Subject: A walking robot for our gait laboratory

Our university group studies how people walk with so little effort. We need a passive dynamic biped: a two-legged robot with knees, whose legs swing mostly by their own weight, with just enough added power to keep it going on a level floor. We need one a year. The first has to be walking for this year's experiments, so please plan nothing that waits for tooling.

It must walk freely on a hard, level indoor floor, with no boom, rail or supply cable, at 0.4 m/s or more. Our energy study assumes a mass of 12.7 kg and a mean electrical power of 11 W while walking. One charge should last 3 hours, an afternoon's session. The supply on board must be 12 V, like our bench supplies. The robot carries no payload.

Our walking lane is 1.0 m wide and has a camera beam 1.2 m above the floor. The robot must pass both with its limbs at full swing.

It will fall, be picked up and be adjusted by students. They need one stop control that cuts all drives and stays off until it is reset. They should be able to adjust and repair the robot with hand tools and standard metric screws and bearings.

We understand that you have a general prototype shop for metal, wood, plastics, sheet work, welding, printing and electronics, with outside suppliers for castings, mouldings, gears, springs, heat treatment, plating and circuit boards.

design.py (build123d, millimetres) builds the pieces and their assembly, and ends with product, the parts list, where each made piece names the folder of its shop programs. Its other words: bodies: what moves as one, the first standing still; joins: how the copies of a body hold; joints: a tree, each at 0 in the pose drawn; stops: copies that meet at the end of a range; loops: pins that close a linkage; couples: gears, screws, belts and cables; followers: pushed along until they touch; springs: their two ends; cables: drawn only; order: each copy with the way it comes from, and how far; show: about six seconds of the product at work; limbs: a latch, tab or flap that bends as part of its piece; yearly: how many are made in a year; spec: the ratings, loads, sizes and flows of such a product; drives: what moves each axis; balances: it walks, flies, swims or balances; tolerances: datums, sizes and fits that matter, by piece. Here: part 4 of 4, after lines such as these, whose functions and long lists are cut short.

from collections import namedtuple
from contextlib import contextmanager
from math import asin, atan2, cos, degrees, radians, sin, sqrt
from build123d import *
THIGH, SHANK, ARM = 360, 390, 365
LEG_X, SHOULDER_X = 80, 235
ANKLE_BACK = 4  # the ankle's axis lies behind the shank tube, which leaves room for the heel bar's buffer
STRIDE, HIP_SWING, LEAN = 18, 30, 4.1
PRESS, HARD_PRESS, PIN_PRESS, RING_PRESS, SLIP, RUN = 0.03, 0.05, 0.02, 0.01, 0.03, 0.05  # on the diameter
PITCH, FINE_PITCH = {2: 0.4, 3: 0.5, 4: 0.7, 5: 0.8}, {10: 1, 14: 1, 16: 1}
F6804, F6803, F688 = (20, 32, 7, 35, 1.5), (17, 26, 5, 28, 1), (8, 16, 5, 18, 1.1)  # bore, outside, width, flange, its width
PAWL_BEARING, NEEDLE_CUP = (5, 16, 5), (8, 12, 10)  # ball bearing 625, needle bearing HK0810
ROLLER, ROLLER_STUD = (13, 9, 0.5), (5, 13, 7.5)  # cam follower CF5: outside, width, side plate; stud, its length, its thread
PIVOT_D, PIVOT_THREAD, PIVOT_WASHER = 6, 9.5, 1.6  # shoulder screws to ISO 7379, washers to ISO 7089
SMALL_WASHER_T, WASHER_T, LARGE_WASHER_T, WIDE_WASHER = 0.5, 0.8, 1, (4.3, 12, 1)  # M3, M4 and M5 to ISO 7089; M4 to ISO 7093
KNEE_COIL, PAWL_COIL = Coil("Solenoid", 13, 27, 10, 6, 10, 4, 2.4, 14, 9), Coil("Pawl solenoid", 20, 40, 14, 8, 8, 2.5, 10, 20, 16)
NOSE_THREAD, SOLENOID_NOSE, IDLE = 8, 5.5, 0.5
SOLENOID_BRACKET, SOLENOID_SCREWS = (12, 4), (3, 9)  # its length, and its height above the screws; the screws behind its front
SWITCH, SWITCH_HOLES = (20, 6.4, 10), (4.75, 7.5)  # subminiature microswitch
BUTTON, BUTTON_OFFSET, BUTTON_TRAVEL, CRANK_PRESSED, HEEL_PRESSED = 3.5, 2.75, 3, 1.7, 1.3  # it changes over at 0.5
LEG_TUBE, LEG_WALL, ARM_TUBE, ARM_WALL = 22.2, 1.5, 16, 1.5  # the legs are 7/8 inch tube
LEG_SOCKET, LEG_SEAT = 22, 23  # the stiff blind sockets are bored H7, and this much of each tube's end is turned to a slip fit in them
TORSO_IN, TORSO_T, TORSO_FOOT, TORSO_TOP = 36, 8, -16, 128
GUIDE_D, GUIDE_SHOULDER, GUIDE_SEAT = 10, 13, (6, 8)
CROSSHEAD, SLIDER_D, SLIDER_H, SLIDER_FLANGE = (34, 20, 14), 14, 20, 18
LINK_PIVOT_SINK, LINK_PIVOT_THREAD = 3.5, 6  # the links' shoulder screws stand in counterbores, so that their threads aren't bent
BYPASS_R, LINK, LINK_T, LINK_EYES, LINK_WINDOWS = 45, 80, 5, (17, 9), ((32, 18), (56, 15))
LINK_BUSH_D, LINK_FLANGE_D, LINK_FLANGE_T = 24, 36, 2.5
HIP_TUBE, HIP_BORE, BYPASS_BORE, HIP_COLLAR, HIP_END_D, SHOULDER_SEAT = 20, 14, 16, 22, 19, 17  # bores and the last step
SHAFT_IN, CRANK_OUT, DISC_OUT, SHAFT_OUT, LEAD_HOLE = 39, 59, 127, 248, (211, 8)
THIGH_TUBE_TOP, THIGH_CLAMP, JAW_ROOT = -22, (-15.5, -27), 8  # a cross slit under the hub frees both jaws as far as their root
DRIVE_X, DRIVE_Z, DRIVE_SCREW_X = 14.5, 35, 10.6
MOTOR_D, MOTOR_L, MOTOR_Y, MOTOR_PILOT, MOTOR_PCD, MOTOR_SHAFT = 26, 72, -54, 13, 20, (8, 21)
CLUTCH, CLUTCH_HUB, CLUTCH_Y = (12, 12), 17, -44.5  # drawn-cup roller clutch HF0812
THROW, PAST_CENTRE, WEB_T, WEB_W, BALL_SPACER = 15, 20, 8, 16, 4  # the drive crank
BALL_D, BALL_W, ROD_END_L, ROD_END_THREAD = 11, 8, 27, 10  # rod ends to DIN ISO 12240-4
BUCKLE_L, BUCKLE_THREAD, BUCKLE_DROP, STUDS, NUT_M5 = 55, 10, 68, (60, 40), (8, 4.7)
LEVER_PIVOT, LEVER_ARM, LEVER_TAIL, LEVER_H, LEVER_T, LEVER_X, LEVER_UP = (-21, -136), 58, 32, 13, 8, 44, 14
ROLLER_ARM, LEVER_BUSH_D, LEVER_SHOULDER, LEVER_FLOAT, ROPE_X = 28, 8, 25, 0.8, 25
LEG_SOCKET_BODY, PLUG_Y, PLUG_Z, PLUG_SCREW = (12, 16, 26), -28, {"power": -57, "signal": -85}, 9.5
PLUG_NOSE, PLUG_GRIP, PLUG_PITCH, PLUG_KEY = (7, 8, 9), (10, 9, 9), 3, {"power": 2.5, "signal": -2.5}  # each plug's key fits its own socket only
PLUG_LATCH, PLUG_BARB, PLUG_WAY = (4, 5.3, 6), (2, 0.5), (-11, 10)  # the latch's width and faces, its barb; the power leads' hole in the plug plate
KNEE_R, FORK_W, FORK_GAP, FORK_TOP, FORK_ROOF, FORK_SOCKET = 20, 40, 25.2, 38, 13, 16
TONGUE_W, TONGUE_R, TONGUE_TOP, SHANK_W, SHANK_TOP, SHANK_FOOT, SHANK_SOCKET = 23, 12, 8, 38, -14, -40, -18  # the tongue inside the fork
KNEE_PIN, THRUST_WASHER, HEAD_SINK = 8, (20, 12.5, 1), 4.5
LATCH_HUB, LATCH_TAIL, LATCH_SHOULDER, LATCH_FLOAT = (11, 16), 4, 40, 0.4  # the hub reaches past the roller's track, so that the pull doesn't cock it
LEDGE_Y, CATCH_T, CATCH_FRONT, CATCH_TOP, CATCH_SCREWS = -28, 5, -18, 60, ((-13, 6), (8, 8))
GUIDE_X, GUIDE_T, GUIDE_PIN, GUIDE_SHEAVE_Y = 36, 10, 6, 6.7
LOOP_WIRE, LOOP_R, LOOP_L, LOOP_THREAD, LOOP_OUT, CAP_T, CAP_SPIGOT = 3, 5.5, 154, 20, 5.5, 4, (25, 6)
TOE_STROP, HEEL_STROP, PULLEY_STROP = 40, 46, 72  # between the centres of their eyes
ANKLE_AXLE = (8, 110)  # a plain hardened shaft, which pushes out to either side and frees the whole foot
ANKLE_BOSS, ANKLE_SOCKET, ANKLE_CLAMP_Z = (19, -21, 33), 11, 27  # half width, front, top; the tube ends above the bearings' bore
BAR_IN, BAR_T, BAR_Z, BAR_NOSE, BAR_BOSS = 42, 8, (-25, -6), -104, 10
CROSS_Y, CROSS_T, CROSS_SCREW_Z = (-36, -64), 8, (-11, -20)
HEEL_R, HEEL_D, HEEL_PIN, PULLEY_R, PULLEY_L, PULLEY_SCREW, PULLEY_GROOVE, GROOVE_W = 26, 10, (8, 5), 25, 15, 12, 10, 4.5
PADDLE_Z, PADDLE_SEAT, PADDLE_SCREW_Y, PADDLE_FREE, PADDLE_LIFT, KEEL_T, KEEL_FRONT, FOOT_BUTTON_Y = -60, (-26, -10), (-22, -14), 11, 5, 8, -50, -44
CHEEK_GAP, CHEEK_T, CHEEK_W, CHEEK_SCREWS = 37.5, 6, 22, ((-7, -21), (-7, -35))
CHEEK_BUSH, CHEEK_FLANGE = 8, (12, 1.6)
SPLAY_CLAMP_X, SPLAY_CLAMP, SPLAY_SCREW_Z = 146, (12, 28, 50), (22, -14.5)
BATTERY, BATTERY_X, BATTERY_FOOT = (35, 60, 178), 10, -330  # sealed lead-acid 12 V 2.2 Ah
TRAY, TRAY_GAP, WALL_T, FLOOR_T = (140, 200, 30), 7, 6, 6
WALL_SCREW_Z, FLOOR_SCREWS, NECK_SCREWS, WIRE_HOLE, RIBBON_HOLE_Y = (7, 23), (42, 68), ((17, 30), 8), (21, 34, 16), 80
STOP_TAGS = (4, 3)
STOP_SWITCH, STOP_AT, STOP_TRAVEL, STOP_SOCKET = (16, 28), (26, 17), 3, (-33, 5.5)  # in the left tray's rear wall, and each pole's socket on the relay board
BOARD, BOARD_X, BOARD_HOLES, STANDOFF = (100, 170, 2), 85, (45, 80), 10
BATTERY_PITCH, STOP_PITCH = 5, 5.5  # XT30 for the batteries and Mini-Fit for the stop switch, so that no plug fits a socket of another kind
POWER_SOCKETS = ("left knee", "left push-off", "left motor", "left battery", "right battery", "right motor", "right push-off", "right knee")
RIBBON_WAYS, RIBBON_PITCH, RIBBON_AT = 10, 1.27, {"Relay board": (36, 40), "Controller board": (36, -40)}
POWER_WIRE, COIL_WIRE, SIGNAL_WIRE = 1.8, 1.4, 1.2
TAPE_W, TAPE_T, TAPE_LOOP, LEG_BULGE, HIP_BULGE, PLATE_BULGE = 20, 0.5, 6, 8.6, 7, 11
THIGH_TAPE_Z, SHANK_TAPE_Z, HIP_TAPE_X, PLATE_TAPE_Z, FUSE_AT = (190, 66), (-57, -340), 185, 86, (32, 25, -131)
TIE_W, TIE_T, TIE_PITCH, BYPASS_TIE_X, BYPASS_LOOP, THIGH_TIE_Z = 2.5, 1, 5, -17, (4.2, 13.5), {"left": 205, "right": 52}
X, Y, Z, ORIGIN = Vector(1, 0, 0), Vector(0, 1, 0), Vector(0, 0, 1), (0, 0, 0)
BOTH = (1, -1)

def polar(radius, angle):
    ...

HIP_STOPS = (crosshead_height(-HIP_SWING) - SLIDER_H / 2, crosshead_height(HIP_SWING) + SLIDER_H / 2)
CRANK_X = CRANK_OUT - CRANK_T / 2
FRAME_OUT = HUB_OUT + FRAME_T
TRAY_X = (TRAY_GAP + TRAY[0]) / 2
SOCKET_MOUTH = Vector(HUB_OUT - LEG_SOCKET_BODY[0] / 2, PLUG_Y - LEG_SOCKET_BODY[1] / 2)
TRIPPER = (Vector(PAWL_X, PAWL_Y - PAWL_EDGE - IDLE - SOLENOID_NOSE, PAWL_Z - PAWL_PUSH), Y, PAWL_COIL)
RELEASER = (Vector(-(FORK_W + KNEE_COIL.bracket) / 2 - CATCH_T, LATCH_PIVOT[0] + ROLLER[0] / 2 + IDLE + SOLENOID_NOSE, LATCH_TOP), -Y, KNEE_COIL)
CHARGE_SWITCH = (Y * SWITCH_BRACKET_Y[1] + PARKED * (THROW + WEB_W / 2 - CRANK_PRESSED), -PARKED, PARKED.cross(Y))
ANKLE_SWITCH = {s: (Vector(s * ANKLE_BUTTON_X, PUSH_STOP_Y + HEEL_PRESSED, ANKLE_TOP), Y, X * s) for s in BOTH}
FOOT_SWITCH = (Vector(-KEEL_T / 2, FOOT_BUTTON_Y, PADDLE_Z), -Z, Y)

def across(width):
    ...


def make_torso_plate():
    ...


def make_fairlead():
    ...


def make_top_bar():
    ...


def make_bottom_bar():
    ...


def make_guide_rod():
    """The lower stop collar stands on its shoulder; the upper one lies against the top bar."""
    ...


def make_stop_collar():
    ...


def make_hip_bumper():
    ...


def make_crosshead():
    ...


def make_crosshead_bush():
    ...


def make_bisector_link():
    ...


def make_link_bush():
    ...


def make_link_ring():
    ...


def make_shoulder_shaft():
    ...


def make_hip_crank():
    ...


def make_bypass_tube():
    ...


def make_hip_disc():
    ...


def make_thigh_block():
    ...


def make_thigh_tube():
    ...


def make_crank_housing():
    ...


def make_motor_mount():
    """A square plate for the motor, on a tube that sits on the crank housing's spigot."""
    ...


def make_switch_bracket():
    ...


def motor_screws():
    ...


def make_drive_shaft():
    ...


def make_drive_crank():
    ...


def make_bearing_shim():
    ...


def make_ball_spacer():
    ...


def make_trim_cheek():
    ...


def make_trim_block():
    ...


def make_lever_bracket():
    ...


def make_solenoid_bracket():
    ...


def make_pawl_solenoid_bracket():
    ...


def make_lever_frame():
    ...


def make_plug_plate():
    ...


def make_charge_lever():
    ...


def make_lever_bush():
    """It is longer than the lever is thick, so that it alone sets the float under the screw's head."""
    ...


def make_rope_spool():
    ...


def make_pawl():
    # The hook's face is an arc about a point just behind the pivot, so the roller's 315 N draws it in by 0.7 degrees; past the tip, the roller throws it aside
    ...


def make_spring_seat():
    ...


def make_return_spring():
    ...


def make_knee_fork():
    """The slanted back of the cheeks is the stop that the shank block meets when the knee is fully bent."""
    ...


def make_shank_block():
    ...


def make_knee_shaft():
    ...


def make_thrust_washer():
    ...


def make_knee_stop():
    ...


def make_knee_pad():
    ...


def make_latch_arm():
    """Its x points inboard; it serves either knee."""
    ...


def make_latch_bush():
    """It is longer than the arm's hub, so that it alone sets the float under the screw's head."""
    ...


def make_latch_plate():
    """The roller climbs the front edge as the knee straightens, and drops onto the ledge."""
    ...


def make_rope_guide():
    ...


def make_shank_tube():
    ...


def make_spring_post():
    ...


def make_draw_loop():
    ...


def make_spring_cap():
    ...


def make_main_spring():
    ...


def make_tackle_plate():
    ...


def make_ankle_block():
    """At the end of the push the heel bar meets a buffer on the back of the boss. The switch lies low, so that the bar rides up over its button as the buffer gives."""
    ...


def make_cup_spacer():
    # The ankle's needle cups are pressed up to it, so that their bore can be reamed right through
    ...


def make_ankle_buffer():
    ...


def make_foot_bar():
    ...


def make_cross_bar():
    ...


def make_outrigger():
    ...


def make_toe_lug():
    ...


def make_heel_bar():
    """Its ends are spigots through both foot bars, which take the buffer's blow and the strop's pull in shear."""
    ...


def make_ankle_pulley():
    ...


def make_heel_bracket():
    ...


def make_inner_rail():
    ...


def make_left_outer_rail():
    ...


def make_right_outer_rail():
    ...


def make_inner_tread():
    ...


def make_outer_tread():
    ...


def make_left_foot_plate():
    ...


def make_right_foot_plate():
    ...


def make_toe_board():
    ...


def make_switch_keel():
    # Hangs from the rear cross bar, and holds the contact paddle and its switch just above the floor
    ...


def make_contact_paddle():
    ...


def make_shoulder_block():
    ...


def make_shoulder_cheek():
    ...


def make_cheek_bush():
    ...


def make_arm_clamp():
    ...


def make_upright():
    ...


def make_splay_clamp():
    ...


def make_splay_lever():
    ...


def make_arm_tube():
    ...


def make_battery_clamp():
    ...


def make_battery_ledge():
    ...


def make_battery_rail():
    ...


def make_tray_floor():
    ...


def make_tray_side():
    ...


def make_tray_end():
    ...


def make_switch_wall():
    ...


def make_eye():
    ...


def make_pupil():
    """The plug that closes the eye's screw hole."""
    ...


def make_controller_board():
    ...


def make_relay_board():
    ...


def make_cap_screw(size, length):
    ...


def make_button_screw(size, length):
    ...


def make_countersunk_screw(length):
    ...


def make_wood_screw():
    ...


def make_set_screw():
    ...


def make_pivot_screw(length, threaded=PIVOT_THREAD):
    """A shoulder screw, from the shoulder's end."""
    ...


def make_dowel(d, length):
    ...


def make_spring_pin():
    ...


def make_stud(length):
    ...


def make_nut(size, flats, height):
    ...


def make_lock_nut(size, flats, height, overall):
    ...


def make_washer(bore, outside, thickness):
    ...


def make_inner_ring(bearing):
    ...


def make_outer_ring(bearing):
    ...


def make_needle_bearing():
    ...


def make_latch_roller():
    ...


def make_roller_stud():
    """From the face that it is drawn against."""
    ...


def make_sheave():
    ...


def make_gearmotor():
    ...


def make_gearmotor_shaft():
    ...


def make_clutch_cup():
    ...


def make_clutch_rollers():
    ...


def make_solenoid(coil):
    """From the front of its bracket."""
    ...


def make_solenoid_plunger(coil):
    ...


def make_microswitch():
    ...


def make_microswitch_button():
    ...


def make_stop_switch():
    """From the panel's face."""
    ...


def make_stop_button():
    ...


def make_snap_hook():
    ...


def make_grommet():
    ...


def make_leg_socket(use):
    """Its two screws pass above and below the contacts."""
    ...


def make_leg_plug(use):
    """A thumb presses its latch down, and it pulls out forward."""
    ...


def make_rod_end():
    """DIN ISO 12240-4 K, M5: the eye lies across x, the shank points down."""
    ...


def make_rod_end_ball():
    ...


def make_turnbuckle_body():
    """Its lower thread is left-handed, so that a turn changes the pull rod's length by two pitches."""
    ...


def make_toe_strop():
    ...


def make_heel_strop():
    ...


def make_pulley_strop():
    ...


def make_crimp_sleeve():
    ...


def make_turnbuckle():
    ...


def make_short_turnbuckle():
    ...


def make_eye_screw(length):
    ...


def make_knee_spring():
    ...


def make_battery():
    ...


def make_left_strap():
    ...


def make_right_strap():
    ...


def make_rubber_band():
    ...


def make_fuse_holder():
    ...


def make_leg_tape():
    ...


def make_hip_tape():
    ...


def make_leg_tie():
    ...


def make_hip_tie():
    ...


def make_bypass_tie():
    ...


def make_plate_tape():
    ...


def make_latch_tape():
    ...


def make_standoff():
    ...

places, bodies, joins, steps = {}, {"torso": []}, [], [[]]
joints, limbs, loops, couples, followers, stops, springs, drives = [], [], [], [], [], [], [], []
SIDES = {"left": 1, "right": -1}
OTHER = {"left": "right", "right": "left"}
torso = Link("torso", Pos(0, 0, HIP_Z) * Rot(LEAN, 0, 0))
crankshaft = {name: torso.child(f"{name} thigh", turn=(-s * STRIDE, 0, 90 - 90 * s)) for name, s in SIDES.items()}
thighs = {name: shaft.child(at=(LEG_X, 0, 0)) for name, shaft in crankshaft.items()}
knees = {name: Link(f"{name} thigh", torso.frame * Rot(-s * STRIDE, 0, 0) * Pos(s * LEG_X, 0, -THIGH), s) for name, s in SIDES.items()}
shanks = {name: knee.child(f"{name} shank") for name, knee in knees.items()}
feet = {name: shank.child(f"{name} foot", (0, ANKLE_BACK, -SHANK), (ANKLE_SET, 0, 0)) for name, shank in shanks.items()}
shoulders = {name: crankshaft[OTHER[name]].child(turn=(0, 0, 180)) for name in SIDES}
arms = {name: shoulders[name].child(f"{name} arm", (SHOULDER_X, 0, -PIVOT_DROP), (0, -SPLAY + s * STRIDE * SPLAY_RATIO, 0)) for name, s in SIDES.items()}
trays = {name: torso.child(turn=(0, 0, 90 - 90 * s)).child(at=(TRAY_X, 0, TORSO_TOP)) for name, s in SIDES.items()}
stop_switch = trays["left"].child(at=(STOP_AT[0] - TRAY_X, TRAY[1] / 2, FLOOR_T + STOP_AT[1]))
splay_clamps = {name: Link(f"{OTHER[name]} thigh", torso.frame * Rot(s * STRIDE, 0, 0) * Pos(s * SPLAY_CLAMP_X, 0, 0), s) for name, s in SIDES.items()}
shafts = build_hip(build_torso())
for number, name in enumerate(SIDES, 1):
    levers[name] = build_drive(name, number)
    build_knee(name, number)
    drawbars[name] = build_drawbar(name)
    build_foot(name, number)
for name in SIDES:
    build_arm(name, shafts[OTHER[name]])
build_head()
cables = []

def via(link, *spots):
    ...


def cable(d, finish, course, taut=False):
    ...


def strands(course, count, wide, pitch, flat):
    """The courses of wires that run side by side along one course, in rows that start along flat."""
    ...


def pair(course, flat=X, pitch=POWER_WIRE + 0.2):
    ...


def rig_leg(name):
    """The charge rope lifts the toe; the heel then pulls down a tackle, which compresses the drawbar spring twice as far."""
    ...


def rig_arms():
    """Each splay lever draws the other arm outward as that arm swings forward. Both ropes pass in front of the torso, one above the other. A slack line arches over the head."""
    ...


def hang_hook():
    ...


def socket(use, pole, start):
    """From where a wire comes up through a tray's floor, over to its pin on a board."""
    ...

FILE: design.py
def switch_tags(link, place, flat):
    """The ends of a switch's two leads, on its common and its normally open tag."""
    tip, way, along = place
    base = tip + flat * SWITCH[1] / 2 - way * (BUTTON + SWITCH[2] + 3)
    return [via(link, tag, tag - way * 4) for tag in (base + along * (BUTTON_OFFSET + x) for x in (-8, 0))]


def wire_side(name):
    """All leads of one leg and one arm. Two looms climb the torso plate, one on each side of the hip."""
    s, thigh, knee, shank, foot, shoulder, arm = SIDES[name], thighs[name], knees[name], shanks[name], feet[name], shoulders[name], arms[name]
    flank, ankle = torso.child(turn=(0, 0, 90 - 90 * s)), shank.child(at=(0, ANKLE_BACK, -SHANK))
    flank.put("Plate tape", (TORSO_IN, 0, PLATE_TAPE_Z), "wound", glue=f"Torso plate-{1 + (s < 0)}")
    wound = shoulder.put("Hip tape", X * HIP_TAPE_X, "wound", X, Z, glue=shafts[OTHER[name]])
    for t in BOTH:
        shoulder.put("Hip tie", X * (HIP_TAPE_X + t * TIE_PITCH / 2), "wound", X, Z, tie=wound)
        thigh.put("Bypass tie", (BYPASS_TIE_X + t * TIE_PITCH / 2, -BYPASS_R, 0), "wound", X, Y, tie=f"Bypass tube-{1 + (s < 0)}")
    knee.put("Leg tie", Z * THIGH_TIE_Z[name], "wound", Z, -X, tie=f"Thigh tube-{1 + (s < 0)}")
    for z, turn in zip(THIGH_TAPE_Z, (-X, X)):
        if name == "left" or turn == X:
            knee.put("Leg tape", Z * z, "wound", Z, turn * s, glue=f"Thigh tube-{1 + (s < 0)}")
    for z in SHANK_TAPE_Z:
        shank.put("Leg tape", Z * z, "wound", Z, (X + Y) * s, glue=f"Shank tube-{1 + (s < 0)}")
    arm.put("Fuse holder", FUSE_AT, Y)
    for use, z in PLUG_Z.items():
        thigh.put(f"Leg {use} plug", SOCKET_MOUTH + Z * z, -Y, travel=15, snap=f"Leg {use} socket-{1 + (s < 0)}")

    def climb(side):
        x, hole = TORSO_IN + TORSO_T + PLATE_BULGE / 2, (WIRE_HOLE[0], side * WIRE_HOLE[1])
        return via(flank, (x + 1, side * 6, PLATE_TAPE_Z - 12), (x, side * 6, PLATE_TAPE_Z + 10), (x + 2, side * 7, 111), (x, side * 16, 120), (x - 8, side * 27, 121), (hole[0] + 8, side * 33, 121), (*hole, TORSO_TOP), (*hole, TORSO_TOP + 30))

    def lay(use, d, colours, courses, looms):
        for pole, (colour, course) in enumerate(zip(colours, courses)):
            course = course + looms.pop(0)
            cable(d, f"{colour} plastic", course + socket(f"{name} {use}", pole, course[-1][1]))

    def drop(side):
        """Down the thigh tube to its lower tape; from the front, round the outboard side."""
        r = LEG_TUBE / 2 + 1.8
        spots = [(0, -r, THIGH_TAPE_Z[0] + 11), (0, -r, THIGH_TAPE_Z[0] - 11), (*polar(r + 2, -45), 152), (r + 2, 0, 128), (*polar(r + 2, 45), 104)] if side < 0 else [(0, r + 6, THIGH_TAPE_Z[0]), (0, r + 2, 128)]
        return via(knee, *spots)

    def contacts(use, way, d, *spots):
        """Six wires, from the back of a leg plug (-Y) or of its socket (Y) into one bundle."""
        back = SOCKET_MOUTH + Z * PLUG_Z[use] + way * (LEG_SOCKET_BODY[1] if way == Y else PLUG_GRIP[1])
        pins = [back + (x, 0, z * PLUG_PITCH * -way.Y) for z in (1, 0, -1) for x in across(PLUG_PITCH)]
        return [via(thigh, pin, pin + way * 3) + wire for pin, wire in zip(pins, strands(via(thigh, *spots), 6, 2, d + 0.1, thigh.way(X)))]

    # Between the ties and the tape the power loom hangs in a slack loop past the hip's axis: about 115 mm of wire, for a span of 95 at the hip's stop
    tied = [(BYPASS_TIE_X + t * TIE_PITCH, -BYPASS_R, BYPASS_LOOP[1]) for t in BOTH]
    loop = via(thigh, (-29, -38, 15), (-27, -27, 13), (-17, -19, 10), (-10, -10, 15)) + via(flank, (71, 2, 24), (69, 4, 38), (60, -1, 50), (52, -6, 62))
    power = strands(via(thigh, (-9, -72, -4), (-7, -61, 10), *tied) + loop + climb(-1), 8, 3, POWER_WIRE + 0.1, thigh.way(X))
    down_the_thigh = via(thigh, (19, -28, -105), (19, -2, -108), (14, 14, -108), (4, 23, -98), (-3, 25, -60), (-11, 28, -20), (-13, 27, 6), (-12, 17, 22))
    rear = strands(down_the_thigh + via(flank, (66, 13, 42), (55, 10, 58)) + climb(1), 6, 2, SIGNAL_WIRE + 0.1, thigh.way(X))
    terminal = (BATTERY_X + 7.4, BATTERY[1] / 2 + 2.8)
    fuse = [[Vector(FUSE_AT) + (x, 0, z) for z in (-14, -6.5, 6.5, 13)] for x in (8, -8)]
    clear = BATTERY[1] / 2 + 4
    cable(POWER_WIRE, "red plastic", via(arm, (*terminal, BATTERY_FOOT + 12), (terminal[0], clear + 1, BATTERY_FOOT + 24), (22, clear, -276), (14, clear, -200), (32, clear + 1, -166), *fuse[0][:2]))
    cable(POWER_WIRE, "black plastic", via(arm, (*terminal, BATTERY_FOOT + BATTERY[2] - 5), (terminal[0] + 3, terminal[1] - 1, -149), *fuse[1][:2]))
    bore, hole_x, skin = -4.3, LEAD_HOLE[0], -HIP_END_D / 2 - 1.7
    up_arm = via(arm, (24, 14, -98), (19, 4, -68), (25, -2, -44), (26, -3, -22))
    along = via(shoulder, (SHAFT_OUT + 11, bore, -3), (SHAFT_OUT + 1, bore, 0), (SHOULDER_X, bore, 0), (hole_x + 5, bore + 1.5, 0), (hole_x, -8, 0), (hole_x - 4, skin - 2, 0), (HIP_TAPE_X + 11, skin, 0), (HIP_TAPE_X - 11, skin, 0), (HIP_TAPE_X - 18, skin - 5, -2))
    cable(2 * POWER_WIRE + 1, "black rubber", along[3:6])  # a sleeve, where the leads leave the shaft
    # Shoulder and thigh turn against each other, so the battery's pair sags between them, with 40 mm to spare at the hip's stop
    leads = pair(up_arm + along + via(thigh, (80, -44, -38), (64, -56, -52), (46, -70, -42), (28, -83, -18), (4, -82, -12)), arm.way(X))
    lay("battery", POWER_WIRE, ("red", "black"), [via(arm, *end[2:]) + lead for end, lead in zip(fuse, leads)], power)

    # From the head to the leg's two plugs, and from their sockets on to each load and switch
    colours = {"motor": ("red", "black"), "push-off": ("white", "grey"), "knee": ("green", "red"), "charged": ("blue", "black"), "ankle": ("blue", "black"), "foot": ("orange", "red")}
    z = PLUG_Z["power"]
    to_power, to_signal = contacts("power", -Y, POWER_WIRE, (20, -57, z + 3), (10, -66, -42), (-5, -71, -22)), contacts("signal", -Y, SIGNAL_WIRE, (22, -55, -87), (21, -58, -95), (19, -50, -102))
    from_power = contacts("power", Y, POWER_WIRE, (19, PLUG_WAY[0] - 1, z), (13, PLUG_WAY[0], z), (8, -16, z), (7, -28, z))
    from_signal = contacts("signal", Y, SIGNAL_WIRE, (21, -6, -87), (20, 8, -93), (15, 17, -98))

    def feed(use, d, ends):
        plug, socket_wires, loom = (to_power, from_power, power) if f"{name} {use}" in POWER_SOCKETS else (to_signal, from_signal, rear)
        lay(use, d, colours[use], [plug.pop(0) for _ in ends], loom)
        for colour, end in zip(colours[use], ends):
            cable(d, f"{colour} plastic", socket_wires.pop(0) + end)

    def coil_end(front, way, coil, side):
        """To where the leads enter a solenoid's case."""
        end = front - way * (SOLENOID_BRACKET[0] + coil.length - 5) + side * coil.d / 2
        return end + side * 7, end

    tag_y = MOTOR_Y - MOTOR_L - 2
    leads = pair(via(thigh, (5, -42, -51), (6, -64, -28), (10, -96, -14), (DRIVE_X + 2, tag_y + 4, -11), (DRIVE_X + 4, tag_y - 10, 12)), thigh.way(X))
    feed("motor", POWER_WIRE, [lead + via(thigh, (DRIVE_X + x * 0.8, tag_y - 7, DRIVE_Z - 3), (DRIVE_X + x, tag_y, DRIVE_Z)) for x, lead in zip((-8, 8), leads)])
    feed("push-off", COIL_WIRE, pair(via(thigh, (9, -39, -64), (10, -43, -98), (13, -49, -108), *coil_end(*TRIPPER, -X)), thigh.way(X), COIL_WIRE))
    r = LEG_TUBE / 2 + 1.7
    taped = strands(via(knee, (0, r, THIGH_TAPE_Z[1] + 12), (0, r, THIGH_TAPE_Z[1] - 10)), 6, 3, COIL_WIRE, X)
    last = via(knee, (-6, 17, 48), (-15, 24, 52), (-26, 22, 62), *coil_end(*RELEASER, Z))
    leads = pair(via(thigh, (5, -37, -66), (5, -39, -108), (2, -33, -141)) + drop(-s), thigh.way(X), COIL_WIRE)
    feed("knee", COIL_WIRE, [lead + taped.pop(0) + end for lead, end in zip(leads, pair(last, Y, COIL_WIRE))])
    cable(2 * COIL_WIRE + 1, "black rubber", last[2:])
    leads = pair(via(thigh, (8, 25, -92), (1, 28, -70), (-7, 30, -44), (-14, 31, -18), (-17, 30, 10), (-12, 21, 46), (-6, 23, 72), (DRIVE_X - 2, 24, 82)), thigh.way(Y), SIGNAL_WIRE + 0.1)
    feed("charged", SIGNAL_WIRE, [lead + tag[::-1] for tag, lead in zip(switch_tags(thigh.child(at=(DRIVE_X, 0, DRIVE_Z)), CHARGE_SWITCH, Y), leads)])
    slant = polar(r, 135)
    thigh_run = strands(drop(s)[::-1] + via(thigh, (0, 23, -146), (2, 24, -126), (8, 23, -110)), 4, 2, SIGNAL_WIRE + 0.1, X)
    shank_run = via(shank, *[(*slant, SHANK_TAPE_Z[1] + z) for z in (-10, 11)], (slant[0] - 5, slant[1] + 3, -210), *[(*slant, SHANK_TAPE_Z[0] + z) for z in (-11, 10)], (-5, 20, -42), (-1, 28, -24))
    shank_run = strands(shank_run + via(knee, (0, 28, 24), (0, 21, 43), (0, 14, 51)), 4, 2, SIGNAL_WIRE + 0.1, shank.way(X + Y))
    signal = [low + tape[::-1] + high for low, tape, high in zip(shank_run, taped, thigh_run)]
    leads = [via(ankle, (-23 - 4 * k, -8, 22), (-22 - 2 * k, -2, 35), (-14 - 2 * k, 3, 38)) for k in range(2)]
    feed("ankle", SIGNAL_WIRE, [(tag + lead + signal.pop(0))[::-1] for tag, lead in zip(switch_tags(ankle, ANKLE_SWITCH[-1], Z), leads)])
    slot_z = sum(BAR_Z) / 2
    leads = pair(via(foot, (-15, -47, -29), (-21, CROSS_Y[0] - 8, slot_z), (-21, CROSS_Y[0] + 4, slot_z), (-23, -26, -7), (-24, -26, 6)) + via(ankle, (-26, -14, 31), (-17, 0, 39)), X, SIGNAL_WIRE + 0.1)
    feed("foot", SIGNAL_WIRE, [(tag + lead + signal.pop(0))[::-1] for tag, lead in zip(switch_tags(foot, FOOT_SWITCH, -X), leads)])


def lay_ribbon():
    top = FLOOR_T + STANDOFF + BOARD[2]
    (start, end) = [[Vector(BOARD_X - TRAY_X, 0, top + z) + (*RIBBON_AT[board], 0) for z in (0, 16)] for board in ("Controller board", "Relay board")]
    loops = via(trays["right"], *start, (50, -30, 62), (44, -4, 70), (36, 16, 44), (22, 2, 40), (16, -22, 58), (6, -4, 68), (-6, 22, 44), (-30, 48, 44), (-49, 72, 36))
    x = WIRE_HOLE[0] - TRAY_X
    down = {name: via(tray, *[(x + u, -SIDES[name] * RIBBON_HOLE_Y, z) for u, z in ((0, 14), (0, -1), (-9, -13))]) for name, tray in trays.items()}
    loops += down["right"] + via(torso, (0, -RIBBON_HOLE_Y, TORSO_TOP - 18)) + down["left"][::-1]
    colours = ("#6b3a1e", "red", "orange", "yellow", "green", "blue", "#6a3d9a", "grey", "white", "black")
    for colour, wire in zip(colours, strands(loops + via(trays["left"], (-48, -70, 38), (-22, -26, 48), (24, 30, 46), *end[::-1]), RIBBON_WAYS, RIBBON_WAYS, RIBBON_PITCH, X)):
        cable(SIGNAL_WIRE, f"{colour} plastic", wire)


def wire_stop_switch():
    board = trays["left"].child(at=(BOARD_X - TRAY_X, 0, FLOOR_T + STANDOFF + BOARD[2]))
    for s in BOTH:
        for t in BOTH:
            pin = Vector(STOP_SOCKET[0] + s * STOP_PITCH / 2, -t * STOP_SOCKET[1])
            tag = [(s * STOP_TAGS[0], -STOP_SWITCH[1] - run, t * STOP_TAGS[1]) for run in (0, 6)]
            cable(POWER_WIRE, "red plastic", via(stop_switch, *tag) + via(board, pin + (-8, 40, 28 + 2 * t), pin + (0, 10, 27 + 2 * t), pin + Z * 17, pin))


for name in SIDES:
    rig_leg(name)
    wire_side(name)
rig_arms()
hang_hook()
lay_ribbon()
wire_stop_switch()


def copies(name, piece):
    return [place * piece for place in places[name]]


if __name__ == "__main__":
    assembly = Compound(children=[
        *copies("Bottom bar", make_bottom_bar()),  # Bottom bar
        *copies("Guide rod", make_guide_rod()),  # Guide rod
        *copies("Stop collar", make_stop_collar()),  # Stop collar
        *copies("Hip bumper", make_hip_bumper()),  # Hip bumper
        *copies("Crosshead", make_crosshead()),  # Crosshead
        *copies("Crosshead bush", make_crosshead_bush()),  # Crosshead bush
        *copies("Bisector link", make_bisector_link()),  # Bisector link
        *copies("Link bush", make_link_bush()),  # Link bush
        *copies("Link ring", make_link_ring()),  # Link ring
        *copies("Top bar", make_top_bar()),  # Top bar
        *copies("Torso plate", make_torso_plate()),  # Torso plate
        *copies("Fairlead", make_fairlead()),  # Fairlead
        *copies("Torso bearing outer ring", make_outer_ring(F6803)),  # Torso bearing outer ring
        *copies("Torso bearing inner ring", make_inner_ring(F6803)),  # Torso bearing inner ring
        *copies("Shoulder shaft", make_shoulder_shaft()),  # Shoulder shaft
        *copies("Hip crank", make_hip_crank()),  # Hip crank
        *copies("Bypass tube", make_bypass_tube()),  # Bypass tube
        *copies("Thigh block", make_thigh_block()),  # Thigh block
        *copies("Hip bearing outer ring", make_outer_ring(F6804)),  # Hip bearing outer ring
        *copies("Hip bearing inner ring", make_inner_ring(F6804)),  # Hip bearing inner ring
        *copies("Thigh tube", make_thigh_tube()),  # Thigh tube

        *copies("Motor mount", make_motor_mount()),  # Motor mount
        *copies("Gearmotor", make_gearmotor()),  # Gearmotor
        *copies("Gearmotor shaft", make_gearmotor_shaft()),  # Gearmotor shaft
        *copies("Crank housing", make_crank_housing()),  # Crank housing
        *copies("Crank bearing outer ring", make_outer_ring(F688)),  # Crank bearing outer ring
        *copies("Crank bearing inner ring", make_inner_ring(F688)),  # Crank bearing inner ring
        *copies("Drive shaft", make_drive_shaft()),  # Drive shaft
        *copies("Clutch cup", make_clutch_cup()),  # Clutch cup
        *copies("Clutch rollers", make_clutch_rollers()),  # Clutch rollers
        *copies("Bearing shim", make_bearing_shim()),  # Bearing shim
        *copies("Drive crank", make_drive_crank()),  # Drive crank
        *copies("Switch bracket", make_switch_bracket()),  # Switch bracket
        *copies("Trim cheek", make_trim_cheek()),  # Trim cheek
        *copies("Trim block", make_trim_block()),  # Trim block
        *copies("Lever bracket", make_lever_bracket()),  # Lever bracket
        *copies("Lever frame", make_lever_frame()),  # Lever frame
        *copies("Solenoid bracket", make_solenoid_bracket()),  # Solenoid bracket
        *copies("Solenoid", make_solenoid(KNEE_COIL)),  # Solenoid
        *copies("Solenoid plunger", make_solenoid_plunger(KNEE_COIL)),  # Solenoid plunger
        *copies("Pawl solenoid bracket", make_pawl_solenoid_bracket()),  # Pawl solenoid bracket
        *copies("Pawl solenoid", make_solenoid(PAWL_COIL)),  # Pawl solenoid
        *copies("Pawl solenoid plunger", make_solenoid_plunger(PAWL_COIL)),  # Pawl solenoid plunger
        *copies("Microswitch", make_microswitch()),  # Microswitch
        *copies("Microswitch button", make_microswitch_button()),  # Microswitch button
        *copies("Spring seat", make_spring_seat()),  # Spring seat
        *copies("Return spring", make_return_spring()),  # Return spring
        *copies("Pawl", make_pawl()),  # Pawl
        *copies("Pawl bearing outer ring", make_outer_ring(PAWL_BEARING)),  # Pawl bearing outer ring
        *copies("Pawl bearing inner ring", make_inner_ring(PAWL_BEARING)),  # Pawl bearing inner ring
        *copies("Grommet", make_grommet()),  # Grommet
        *copies("Leg power socket", make_leg_socket("power")),  # Leg power socket
        *copies("Leg power plug", make_leg_plug("power")),  # Leg power plug
        *copies("Leg signal socket", make_leg_socket("signal")),  # Leg signal socket
        *copies("Leg signal plug", make_leg_plug("signal")),  # Leg signal plug
        *copies("Plug plate", make_plug_plate()),  # Plug plate
        *copies("Charge lever", make_charge_lever()),  # Charge lever
        *copies("Lever bush", make_lever_bush()),  # Lever bush
        *copies("Ball spacer", make_ball_spacer()),  # Ball spacer
        *copies("Turnbuckle body", make_turnbuckle_body()),  # Turnbuckle body
        *copies("Rod end", make_rod_end()),  # Rod end
        *copies("Rod end ball", make_rod_end_ball()),  # Rod end ball
        *copies("Left-hand rod end", make_rod_end()),  # Left-hand rod end
        *copies("Left-hand rod end ball", make_rod_end_ball()),  # Left-hand rod end ball
        *copies("Rope spool", make_rope_spool()),  # Rope spool
        *copies("Latch plate", make_latch_plate()),  # Latch plate
        *copies("Knee fork", make_knee_fork()),  # Knee fork
        *copies("Shank block", make_shank_block()),  # Shank block
        *copies("Needle bearing", make_needle_bearing()),  # Needle bearing
        *copies("Thrust washer", make_thrust_washer()),  # Thrust washer
        *copies("Knee stop", make_knee_stop()),  # Knee stop
        *copies("Knee pad", make_knee_pad()),  # Knee pad
        *copies("Latch arm", make_latch_arm()),  # Latch arm
        *copies("Latch bush", make_latch_bush()),  # Latch bush
        *copies("Latch roller", make_latch_roller()),  # Latch roller
        *copies("Roller stud", make_roller_stud()),  # Roller stud
        *copies("Knee shaft", make_knee_shaft()),  # Knee shaft
        *copies("Rope guide", make_rope_guide()),  # Rope guide
        *copies("Sheave", make_sheave()),  # Sheave
        *copies("Shank tube", make_shank_tube()),  # Shank tube
        *copies("Draw loop", make_draw_loop()),  # Draw loop
        *copies("Short turnbuckle", make_short_turnbuckle()),  # Short turnbuckle
        *copies("Spring cap", make_spring_cap()),  # Spring cap
        *copies("Main spring", make_main_spring()),  # Main spring
        *copies("Spring post", make_spring_post()),  # Spring post
        *copies("Ankle block", make_ankle_block()),  # Ankle block
        *copies("Ankle buffer", make_ankle_buffer()),  # Ankle buffer
        *copies("Foot bar", make_foot_bar()),  # Foot bar
        *copies("Cup spacer", make_cup_spacer()),  # Cup spacer
        *copies("Ankle axle", make_dowel(ANKLE_AXLE[0] - RING_PRESS, ANKLE_AXLE[1])),  # Ankle axle
        *copies("Switch keel", make_switch_keel()),  # Switch keel
        *copies("Contact paddle", make_contact_paddle()),  # Contact paddle
        *copies("Cross bar", make_cross_bar()),  # Cross bar
        *copies("Heel bar", make_heel_bar()),  # Heel bar
        *copies("Heel bracket", make_heel_bracket()),  # Heel bracket
        *copies("Toe lug", make_toe_lug()),  # Toe lug
        *copies("Outrigger", make_outrigger()),  # Outrigger
        *copies("Left foot plate", make_left_foot_plate()),  # Left foot plate
        *copies("Inner rail", make_inner_rail()),  # Inner rail
        *copies("Inner tread", make_inner_tread()),  # Inner tread
        *copies("Left outer rail", make_left_outer_rail()),  # Left outer rail
        *copies("Right outer rail", make_right_outer_rail()),  # Right outer rail
        *copies("Outer tread", make_outer_tread()),  # Outer tread
        *copies("Toe board", make_toe_board()),  # Toe board
        *copies("Turnbuckle", make_turnbuckle()),  # Turnbuckle
        *copies("Ankle pulley", make_ankle_pulley()),  # Ankle pulley
        *copies("Right foot plate", make_right_foot_plate()),  # Right foot plate
        *copies("Hip disc", make_hip_disc()),  # Hip disc
        *copies("Splay clamp", make_splay_clamp()),  # Splay clamp
        *copies("Splay lever", make_splay_lever()),  # Splay lever
        *copies("Shoulder block", make_shoulder_block()),  # Shoulder block
        *copies("Arm clamp", make_arm_clamp()),  # Arm clamp
        *copies("Shoulder cheek", make_shoulder_cheek()),  # Shoulder cheek
        *copies("Cheek bush", make_cheek_bush()),  # Cheek bush
        *copies("Upright", make_upright()),  # Upright
        *copies("Arm tube", make_arm_tube()),  # Arm tube
        *copies("Battery clamp", make_battery_clamp()),  # Battery clamp
        *copies("Battery ledge", make_battery_ledge()),  # Battery ledge
        *copies("Battery rail", make_battery_rail()),  # Battery rail
        *copies("Battery", make_battery()),  # Battery
        *copies("Left strap", make_left_strap()),  # Left strap
        *copies("Rubber band", make_rubber_band()),  # Rubber band
        *copies("Right strap", make_right_strap()),  # Right strap
        *copies("Tray floor", make_tray_floor()),  # Tray floor
        *copies("Tray side", make_tray_side()),  # Tray side
        *copies("Tray end", make_tray_end()),  # Tray end
        *copies("Switch wall", make_switch_wall()),  # Switch wall
        *copies("Stop switch", make_stop_switch()),  # Stop switch
        *copies("Stop button", make_stop_button()),  # Stop button
        *copies("Eye", make_eye()),  # Eye
        *copies("Pupil", make_pupil()),  # Pupil
        *copies("Standoff", make_standoff()),  # Standoff
        *copies("Relay board", make_relay_board()),  # Relay board
        *copies("Controller board", make_controller_board()),  # Controller board
        *copies("Toe strop", make_toe_strop()),  # Toe strop
        *copies("Tackle plate", make_tackle_plate()),  # Tackle plate
        *copies("Heel strop", make_heel_strop()),  # Heel strop
        *copies("Crimp sleeve", make_crimp_sleeve()),  # Crimp sleeve
        *copies("Knee spring", make_knee_spring()),  # Knee spring
        *copies("Plate tape", make_plate_tape()),  # Plate tape
        *copies("Hip tape", make_hip_tape()),  # Hip tape
        *copies("Leg tape", make_leg_tape()),  # Leg tape
        *copies("Latch tape", make_latch_tape()),  # Latch tape
        *copies("Hip tie", make_hip_tie()),  # Hip tie
        *copies("Bypass tie", make_bypass_tie()),  # Bypass tie
        *copies("Leg tie", make_leg_tie()),  # Leg tie
        *copies("Fuse holder", make_fuse_holder()),  # Fuse holder
        *copies("Pulley strop", make_pulley_strop()),  # Pulley strop
        *copies("Snap hook", make_snap_hook()),  # Snap hook
        *copies("Button screw M4x12", make_button_screw(4, 12)),  # Button screw M4x12
        *copies("Button screw M4x16", make_button_screw(4, 16)),  # Button screw M4x16
        *copies("Cap screw M2x10", make_cap_screw(2, 10)),  # Cap screw M2x10
        *copies("Cap screw M3x6", make_cap_screw(3, 6)),  # Cap screw M3x6
        *copies("Cap screw M3x10", make_cap_screw(3, 10)),  # Cap screw M3x10
        *copies("Cap screw M3x12", make_cap_screw(3, 12)),  # Cap screw M3x12
        *copies("Cap screw M3x16", make_cap_screw(3, 16)),  # Cap screw M3x16
        *copies("Cap screw M3x20", make_cap_screw(3, 20)),  # Cap screw M3x20
        *copies("Cap screw M3x25", make_cap_screw(3, 25)),  # Cap screw M3x25
        *copies("Cap screw M3x30", make_cap_screw(3, 30)),  # Cap screw M3x30
        *copies("Cap screw M3x35", make_cap_screw(3, 35)),  # Cap screw M3x35
        *copies("Cap screw M3x40", make_cap_screw(3, 40)),  # Cap screw M3x40
        *copies("Cap screw M4x12", make_cap_screw(4, 12)),  # Cap screw M4x12
        *copies("Cap screw M4x16", make_cap_screw(4, 16)),  # Cap screw M4x16
        *copies("Cap screw M4x20", make_cap_screw(4, 20)),  # Cap screw M4x20
        *copies("Cap screw M4x25", make_cap_screw(4, 25)),  # Cap screw M4x25
        *copies("Cap screw M4x35", make_cap_screw(4, 35)),  # Cap screw M4x35
        *copies("Cap screw M5x20", make_cap_screw(5, 20)),  # Cap screw M5x20
        *copies("Cap screw M5x50", make_cap_screw(5, 50)),  # Cap screw M5x50
        *copies("Countersunk screw M3x12", make_countersunk_screw(12)),  # Countersunk screw M3x12
        *copies("Countersunk screw M3x16", make_countersunk_screw(16)),  # Countersunk screw M3x16
        *copies("Dowel 3x10", make_dowel(3, 10)),  # Dowel 3x10
        *copies("Dowel 4x14", make_dowel(4, 14)),  # Dowel 4x14
        *copies("Dowel 4x30", make_dowel(4, 30)),  # Dowel 4x30
        *copies("Dowel 4x40", make_dowel(4, 40)),  # Dowel 4x40
        *copies("Eye screw M4x12", make_eye_screw(12)),  # Eye screw M4x12
        *copies("Eye screw M4x16", make_eye_screw(16)),  # Eye screw M4x16
        *copies("Hardened dowel 3x16", make_dowel(3, 16)),  # Hardened dowel 3x16
        *copies("Hardened dowel 4x10", make_dowel(4, 10)),  # Hardened dowel 4x10
        *copies("Hardened dowel 5x14", make_dowel(5, 14)),  # Hardened dowel 5x14
        *copies("Left-hand nut M5", make_nut(5, *NUT_M5)),  # Left-hand nut M5
        *copies("Left-hand stud M5x40", make_stud(STUDS[1])),  # Left-hand stud M5x40
        *copies("Link screw 6x16", make_pivot_screw(16, LINK_PIVOT_THREAD)),  # Link screw 6x16
        *copies("Lock nut M3", make_lock_nut(3, 5.5, 2.4, 4)),  # Lock nut M3
        *copies("Lock nut M5", make_lock_nut(5, 8, 4.7, 6.2)),  # Lock nut M5
        *copies("Nut M3", make_nut(3, 5.5, 2.4)),  # Nut M3
        *copies("Nut M4", make_nut(4, 7, 3.2)),  # Nut M4
        *copies("Nut M5", make_nut(5, *NUT_M5)),  # Nut M5
        *copies("Pivot screw 6x8", make_pivot_screw(8)),  # Pivot screw 6x8
        *copies("Pivot screw 6x25", make_pivot_screw(LEVER_SHOULDER)),  # Pivot screw 6x25
        *copies("Pivot screw 6x40", make_pivot_screw(LATCH_SHOULDER)),  # Pivot screw 6x40
        *copies("Set screw M4x6", make_set_screw()),  # Set screw M4x6
        *copies("Spring pin", make_spring_pin()),  # Spring pin
        *copies("Stud M5x60", make_stud(STUDS[0])),  # Stud M5x60
        *copies("Thread lock screw M3x6", make_cap_screw(3, 6)),  # Thread lock screw M3x6
        *copies("Thread lock screw M3x10", make_cap_screw(3, 10)),  # Thread lock screw M3x10
        *copies("Thread lock screw M4x8", make_cap_screw(4, 8)),  # Thread lock screw M4x8
        *copies("Thread lock screw M5x20", make_cap_screw(5, 20)),  # Thread lock screw M5x20
        *copies("Thread lock screw M5x40", make_cap_screw(5, 40)),  # Thread lock screw M5x40
        *copies("Washer M3", make_washer(3.2, 7, SMALL_WASHER_T)),  # Washer M3
        *copies("Washer M4", make_washer(4.3, 9, WASHER_T)),  # Washer M4
        *copies("Washer M5", make_washer(5.3, 10, LARGE_WASHER_T)),  # Washer M5
        *copies("Washer M6", make_washer(6.4, 12, PIVOT_WASHER)),  # Washer M6
        *copies("Wide washer", make_washer(*WIDE_WASHER)),  # Wide washer
        *copies("Wood screw 3x16", make_wood_screw()),  # Wood screw 3x16
    ])

ALU, STAINLESS, BRONZE, PLY = "aluminium 6061-T6", "stainless steel 304", "phosphor bronze", "plywood"
MADE = {
    (ALU, "aluminium"): "Torso plate, Top bar, Bottom bar, Stop collar, Crosshead, Bisector link, Hip crank, Hip disc, Thigh block, Crank housing, Motor mount, Switch bracket, Trim cheek, Trim block, "
    "Lever bracket, Lever frame, Solenoid bracket, Pawl solenoid bracket, Plug plate, Charge lever, Spring seat, Knee fork, Shank block, Knee stop, Latch arm, Rope guide, Switch keel, Tackle plate, Ankle block, Cup spacer, Foot bar, "
    "Cross bar, Toe lug, Outrigger, Ankle pulley, Heel bracket, Shoulder block, Shoulder cheek, Arm clamp, Upright, Splay clamp, Battery clamp, Battery ledge, Battery rail, Tray side, Tray end, Switch wall",
    (STAINLESS, "stainless steel"): "Shoulder shaft, Bypass tube, Draw loop",
    (ALU, "polished aluminium"): "Thigh tube, Shank tube, Arm tube",
    ("stainless steel 303", "stainless steel"): "Guide rod, Drive shaft, Drive crank, Bearing shim, Ball spacer, Rope spool",
    ("aluminium 7075-T6", "aluminium"): "Splay lever",
    ("steel C45", "zinc steel"): "Spring post",
    ("alloy steel 42CrMo4", "zinc steel"): "Heel bar",
    ("tool steel O1", "steel"): "Pawl, Latch plate, Knee shaft",
    ("spring steel", "zinc steel"): "Main spring, Return spring",
    ("stainless spring steel 301", "stainless steel"): "Contact paddle",
    (BRONZE, "bronze"): "Crosshead bush, Link bush, Link ring, Lever bush, Latch bush, Thrust washer, Cheek bush",
    (PLY, "plywood"): "Inner rail, Left outer rail, Right outer rail, Tray floor",
    (PLY, "black paint"): "Left foot plate, Right foot plate, Toe board",
    ("rubber", "black rubber"): "Inner tread, Outer tread",
    ("rubber NBR", "black rubber"): "Hip bumper, Knee pad, Ankle buffer",  # 90 Shore A
    ("acetal (POM)", "black plastic"): "Spring cap, Fairlead",
    ("PA12", "white paint"): "Eye",
    ("PA12", "black paint"): "Pupil",
    ("FR4", "green"): "Controller board, Relay board",
}
pieces = {name: {"folder": name.lower().replace(" ", "_"), "material": material, "finish": finish} for (material, finish), names in MADE.items() for name in names.split(", ")}
pieces["Contact paddle"]["flexible"] = True
STANDARDS = {"Cap screw": "ISO4762", "Thread lock screw": "ISO4762", "Button screw": "ISO7380", "Countersunk screw": "ISO10642", "Set screw": "ISO4026", "Wood screw": "WOOD", "Dowel": "ISO2338", "Stud": "ROD", "Nut": "ISO4032", "Lock nut": "ISO10511", "Washer": "ISO7089"}
pieces |= {name: {"bought": f"{STANDARDS[kind]} {size}"} for name in places for kind, _, size in [name.rpartition(" ")] if kind in STANDARDS}

for name in pieces:
    if name.startswith(("Wood screw", "Countersunk screw")):
        pieces[name]["finish"] = "zinc steel"


def thread(size, start, end, male=False, left=False):
    return {"male": male, "d": size, "pitch": (PITCH | FINE_PITCH)[size], "from": list(start), "to": list(end), **({"left": True} if left else {})}


def bought(what, material, finish, grams, *threads):
    return {"bought": what, "material": material, "finish": finish, "grams": grams, **({"threads": list(threads)} if threads else {})}


for name, code, inner, outer in (("Torso bearing", "F6803-ZZ 17x26x5", 3, 6), ("Hip bearing", "F6804-ZZ 20x32x7", 7, 13), ("Crank bearing", "F688-ZZ 8x16x5", 1.5, 3)):
    pieces |= {f"{name} {ring} ring": bought(f"flanged ball bearing {code}", "bearing steel 100Cr6", "steel", grams) for ring, grams in (("inner", inner), ("outer", outer))}
GEARMOTOR, ROD_END = "geared DC motor 12 V 9.5 W, 26 mm, 134:1, hardened 8 mm shaft, with suppression capacitor", "rod end M5 female, DIN ISO 12240-4"
LEFT_ROD_END = "rod end M5 female, left-hand thread, DIN ISO 12240-4"
PUSHER = "tubular push solenoid 13 x 27, 12 V 3 A at 10 % duty, 4 mm stroke, 2.4 N at the open end, M10x1 nose"
STRONG_PUSHER = "tubular push solenoid 20 x 40, 12 V 2 A at 25 % duty, 2.5 mm stroke, 10 N at the open end, M14x1 nose"
NOSE = Z * (NOSE_THREAD - SOLENOID_BRACKET[0]), -Z * SOLENOID_BRACKET[0]
FREEWHEEL, STOP = "drawn cup roller clutch HF0812, one-way", "latching mushroom stop switch 12 V 10 A, M16x1, two poles, normally closed"
MICROSWITCH, FOLLOWER = "subminiature long-stroke microswitch 2 A, 3 mm travel, 0.7 N", "needle cam follower CF5, 13 x 9, M5 stud"
pieces |= {
    "Latch roller": bought(FOLLOWER, "bearing steel 100Cr6", "steel", 5),
    "Roller stud": bought(FOLLOWER, "bearing steel 100Cr6", "steel", 5, thread(ROLLER_STUD[0], -Z * ROLLER_STUD[1], Z * (ROLLER_STUD[2] - ROLLER_STUD[1]), True)),
    "Pawl bearing inner ring": {"bought": "BEARING 625"},
    "Pawl bearing outer ring": {"bought": "BEARING 625"},
    "Ankle axle": bought(f"precision shaft {ANKLE_AXLE[0]} h6 x {ANKLE_AXLE[1]}, hardened 60 HRC and ground, chamfered", "hardened shaft steel", "steel", 43),
    "Needle bearing": bought("drawn cup needle bearing HK0810 8x12x10", "bearing steel 100Cr6", "steel", 3),
    **{f"Pivot screw 6x{n}": bought(f"shoulder screw ISO 7379 6x{n} M5, thread lock", "alloy steel 42CrMo4", "steel", 4 + n / 4, thread(5, ORIGIN, -Z * PIVOT_THREAD, True)) for n in (8, LEVER_SHOULDER, LATCH_SHOULDER)},
    "Link screw 6x16": bought("shoulder screw 6x16, short thread M5x6, thread lock", "alloy steel 42CrMo4", "steel", 7, thread(5, ORIGIN, -Z * LINK_PIVOT_THREAD, True)),
    "Gearmotor": bought(GEARMOTOR, "steel", "black paint", 168, *[thread(3, (x, y, 0), (x, y, -6)) for x, y in motor_screws()]),
    "Gearmotor shaft": bought(GEARMOTOR, "steel", "steel", 12),
    "Clutch cup": bought(FREEWHEEL, "bearing steel 100Cr6", "steel", 2),
    "Clutch rollers": bought(FREEWHEEL, "bearing steel 100Cr6", "steel", 1.5),
    "Solenoid": bought(PUSHER, "steel", "zinc steel", 21, thread(KNEE_COIL.thread, *NOSE, True)),
    "Solenoid plunger": bought(PUSHER, "steel", "steel", 6),
    "Pawl solenoid": bought(STRONG_PUSHER, "steel", "blackened steel", 70, thread(PAWL_COIL.thread, *NOSE, True)),
    "Pawl solenoid plunger": bought(STRONG_PUSHER, "steel", "steel", 14),
    "Stop switch": bought(STOP, "brass C360", "chrome", 22, thread(STOP_SWITCH[0], -Z * 12, ORIGIN, True)),
    "Stop button": bought(STOP, "aluminium", "red paint", 8),
    "Microswitch": bought(MICROSWITCH, "PBT-GF30", "black plastic", 1.5),
    "Microswitch button": bought(MICROSWITCH, "acetal (POM)", "red plastic", 0.1),
    **{f"Hardened dowel {size}": bought(f"hardened dowel pin ISO 8734 {size}", "bearing steel 100Cr6", "steel", grams) for size, grams in (("3x16", 0.9), ("4x10", 1), ("5x14", 2.1))},
    "Spring pin": bought("slotted spring pin ISO 8752 3.5x32", "spring steel", "steel", 1.5),
    "Wide washer": bought("wide washer ISO 7093 M4", "steel", "zinc steel", 0.8),
    "Snap hook": bought("snap hook DIN 5299 C 4x45", "steel", "zinc steel", 10),
    "Grommet": bought("open grommet, 7 bore, for a 10 hole in 4 mm plate", "rubber EPDM", "black rubber", 0.4),
    **{f"Leg {use} socket": bought(f"6-way socket 5 A, 3 mm pitch, side mounted by two screws, key {key}", "PA6", "black plastic", 5) for use, key in zip(PLUG_Z, "AB")},
    **{f"Leg {use} plug": bought(f"6-way latching cable plug 5 A, 3 mm pitch, key {key}", "PA6", "black plastic", 2) for use, key in zip(PLUG_Z, "AB")},
    "Rod end": bought(ROD_END, "steel", "zinc steel", 15, thread(5, -Z * ROD_END_L, Z * (ROD_END_THREAD + 1 - ROD_END_L))),
    "Rod end ball": bought(ROD_END, "bearing steel 100Cr6", "steel", 3),
    "Left-hand rod end": bought(LEFT_ROD_END, "steel", "zinc steel", 15, thread(5, -Z * ROD_END_L, Z * (ROD_END_THREAD + 1 - ROD_END_L), left=True)),
    "Left-hand rod end ball": bought(LEFT_ROD_END, "bearing steel 100Cr6", "steel", 3),
    "Left-hand stud M5x40": bought("threaded stud DIN 976 M5x40, left-hand", "steel", "zinc steel", 5, thread(5, ORIGIN, -Z * STUDS[1], True, left=True)),
    "Left-hand nut M5": bought("hexagon nut M5, left-hand, sizes to ISO 4032", "steel", "zinc steel", 1.3, thread(5, ORIGIN, Z * NUT_M5[1], left=True)),
    "Turnbuckle body": bought("turnbuckle body M5, open, one right-hand and one left-hand thread", "aluminium", "aluminium", 13, thread(5, ORIGIN, Z * BUCKLE_THREAD, left=True), thread(5, Z * BUCKLE_L, Z * (BUCKLE_L - BUCKLE_THREAD))),
    "Turnbuckle": bought("turnbuckle M4, hook and eye", "stainless steel 304", "stainless steel", 20),
    "Short turnbuckle": bought("turnbuckle M3, hook and eye", "stainless steel 304", "stainless steel", 10),
    "Sheave": bought("grooved ball bearing sheave V624-ZZ 4x13x6", "bearing steel 100Cr6", "steel", 4),
    **{f"Eye screw M4x{n}": bought(f"eye screw M4x{n}, thread lock", "steel", "zinc steel", n / 4, thread(4, ORIGIN, -Z * n, True)) for n in (12, 16)},
    "Toe strop": bought(f"wire rope strop 1.2 mm 7x19 with crimped eyes, {TOE_STROP} long", "stainless steel 304", "stainless steel", 0.8),
    **{f"{use} strop": bought(f"wire rope strop 1.2 mm 7x19 with crimped eyes, one on an oiled bronze bush, {length} long", "stainless steel 304", "stainless steel", 2) for use, length in (("Heel", HEEL_STROP), ("Pulley", PULLEY_STROP))},
    "Crimp sleeve": bought("oval crimp sleeve for 1.2 mm wire rope", "copper", "nickel", 0.4),
    "Knee spring": bought("extension spring 1.2 x 14 x 50 with loops", "spring steel", "zinc steel", 6),
    "Battery": bought("sealed lead-acid battery 12 V 2.2 Ah", "ABS", "grey plastic", 960),
    **{f"{side} strap": bought("hook-and-loop strap 20 mm", "fabric", "black fabric", 5) for side in ("Left", "Right")},
    "Rubber band": bought("rubber band 6 mm", "rubber", "#8a5a28 rubber", 2),
    "Fuse holder": bought("inline two-pole fused connector with 7.5 A blade fuse", "PA6", "black plastic", 6),
    **{f"{where} tape": bought("PVC insulating tape 20 mm, wound", "PVC", "black plastic", 1) for where in ("Leg", "Hip", "Plate", "Latch")},
    **{f"{where} tie": bought("cable tie 2.5 mm", "PA6", "white plastic", 0.3) for where in ("Leg", "Hip", "Bypass")},
    "Standoff": bought("hexagon standoff M3x10, tapped through", "brass C360", "brass", 1.6, thread(3, ORIGIN, Z * STANDOFF)),
}
pieces["Draw loop"]["threads"] = [thread(3, (s * LOOP_R, 0, -LOOP_L), (s * LOOP_R, 0, LOOP_THREAD - LOOP_L), True) for s in BOTH]

# Turned lands that are pressed, slide or run, each as its diameter and its place along the piece
CLOSE_SEATS = {
    "Shoulder shaft": [(d, x - SHAFT_IN) for d, x in ((F6803[0], TORSO_IN + TORSO_T), (HIP_TUBE - SLIP, CRANK_X), (F6804[0], LEG_X + DRIVE_X), (HIP_TUBE - SLIP, DISC_OUT - 5), (HIP_END_D - SLIP, SPLAY_CLAMP_X), (SHOULDER_SEAT - SLIP, SHOULDER_X))],
    "Bypass tube": [(HIP_TUBE - RUN, CRANK_OUT)],
    "Guide rod": [(GUIDE_D - RUN, GUIDE_SEAT[0] / 2), (GUIDE_D - RUN, HIP_STOPS[1])],
    "Drive shaft": [(F688[0], -CLUTCH_Y)],
    "Knee shaft": [(KNEE_PIN + PRESS, CATCH_T + 3), (KNEE_PIN - RING_PRESS, CATCH_T + FORK_W / 2), (GUIDE_PIN - RUN, CATCH_T + FORK_W / 2 + GUIDE_X)],
    "Thigh tube": [(LEG_SOCKET - SLIP, z) for z in (4, THIGH + THIGH_TUBE_TOP - FORK_SOCKET - 4)],
    "Shank tube": [(LEG_SOCKET - SLIP, z) for z in (4, SHANK + SHANK_SOCKET - ANKLE_SOCKET - 4)],
    "Heel bar": [(HEEL_PIN[0] - SLIP, z) for z in (BAR_T, 2 * BAR_IN + BAR_T)],
    "Crosshead bush": [(SLIDER_D + PRESS, SLIDER_H / 2)],
    "Link bush": [(LINK_BUSH_D + HARD_PRESS, LINK_T)],
    "Lever bush": [(LEVER_BUSH_D + PRESS, LEVER_X - FRAME_OUT)],
    "Latch bush": [(LEVER_BUSH_D + PRESS, LATCH_HUB[1] / 2)],
    "Cheek bush": [(CHEEK_BUSH + PRESS, CHEEK_T / 2)],
    "Hip disc": [],
    "Link ring": [],
}
CLOSE_BORES = {"Drive shaft": "H6", "Crosshead bush": "H7", "Link bush": "H7", "Link ring": "H7", "Lever bush": "H7", "Latch bush": "H7", "Cheek bush": "H7", "Hip disc": "H7"}
PINNED = [("Hip crank", "Shoulder shaft"), ("Shoulder block", "Shoulder shaft"), ("Thigh block", "Bypass tube"), ("Drive crank", "Drive shaft"), ("Latch plate", "Knee fork")]
PINNED += [("Thigh block", "Thigh tube"), ("Knee fork", "Thigh tube"), ("Shank block", "Shank tube"), ("Ankle block", "Shank tube")]
tolerances = {name: {"general": "ISO 2768-mK", "features": [{"at": [0, -d / 2, z], "size": "js6"} for d, z in seats]} for name, seats in CLOSE_SEATS.items()}
for name, band in CLOSE_BORES.items():
    tolerances[name]["features"].append({"at": [0, 0, 1.5], "size": band})


def step(swing, stance, hips):
    """The stance foot lands, and the other leg pushes off, bends, is wound up and swings through."""
    thrown = 180 - PAST_CENTRE
    moves = [
        (0.15, 0, 0, {f"{stance} paddle": PADDLE_LIFT, f"{swing} push-off solenoid": PAWL_COIL.stroke}),
        (0.4, 0, thrown, {}),
        (0.15, 0, thrown, {f"{swing} paddle": 0, f"{swing} push-off solenoid": 0, f"{swing} knee solenoid": KNEE_COIL.stroke}),
        (0.25, 40, thrown, {"left hip": hips[0], f"{swing} knee": 20}),
        (0.8, 360 - thrown, thrown, {"left hip": hips[1], f"{swing} knee": 60, f"{swing} knee solenoid": 0}),
        (0.9, 360 - thrown, thrown, {"left hip": hips[2], f"{swing} knee": 0}),
    ]
    return [{"move": {f"{swing} motor": motor, f"{swing} freewheel": freewheel, **others}, "seconds": seconds} for seconds, motor, freewheel, others in moves]


SHOW = step("right", "left", (4, 14, 2 * STRIDE)) + step("left", "right", (32, 22, 0))

product = {
    "name": "Passive dynamic biped walking robot",
    "yearly": 1,  # a laboratory's own robot
    "pieces": pieces,
    "bodies": bodies,
    "joins": joins,
    "joints": joints,
    "limbs": limbs,
    "stops": stops,
    "loops": loops,
    "couples": couples,
    "followers": followers,
    "springs": springs,
    "drives": drives,
    "cables": cables,
    "balances": True,
    "order": steps[0],
    "show": SHOW,
    "tolerances": tolerances | {"together": [list(two) for two in PINNED]},
    "spec": {"grams": 12700, "volts": 12, "watts": 11, "run_hours": 3},  # lead-acid cells give about 70 % of their 53 Wh at this rate
}
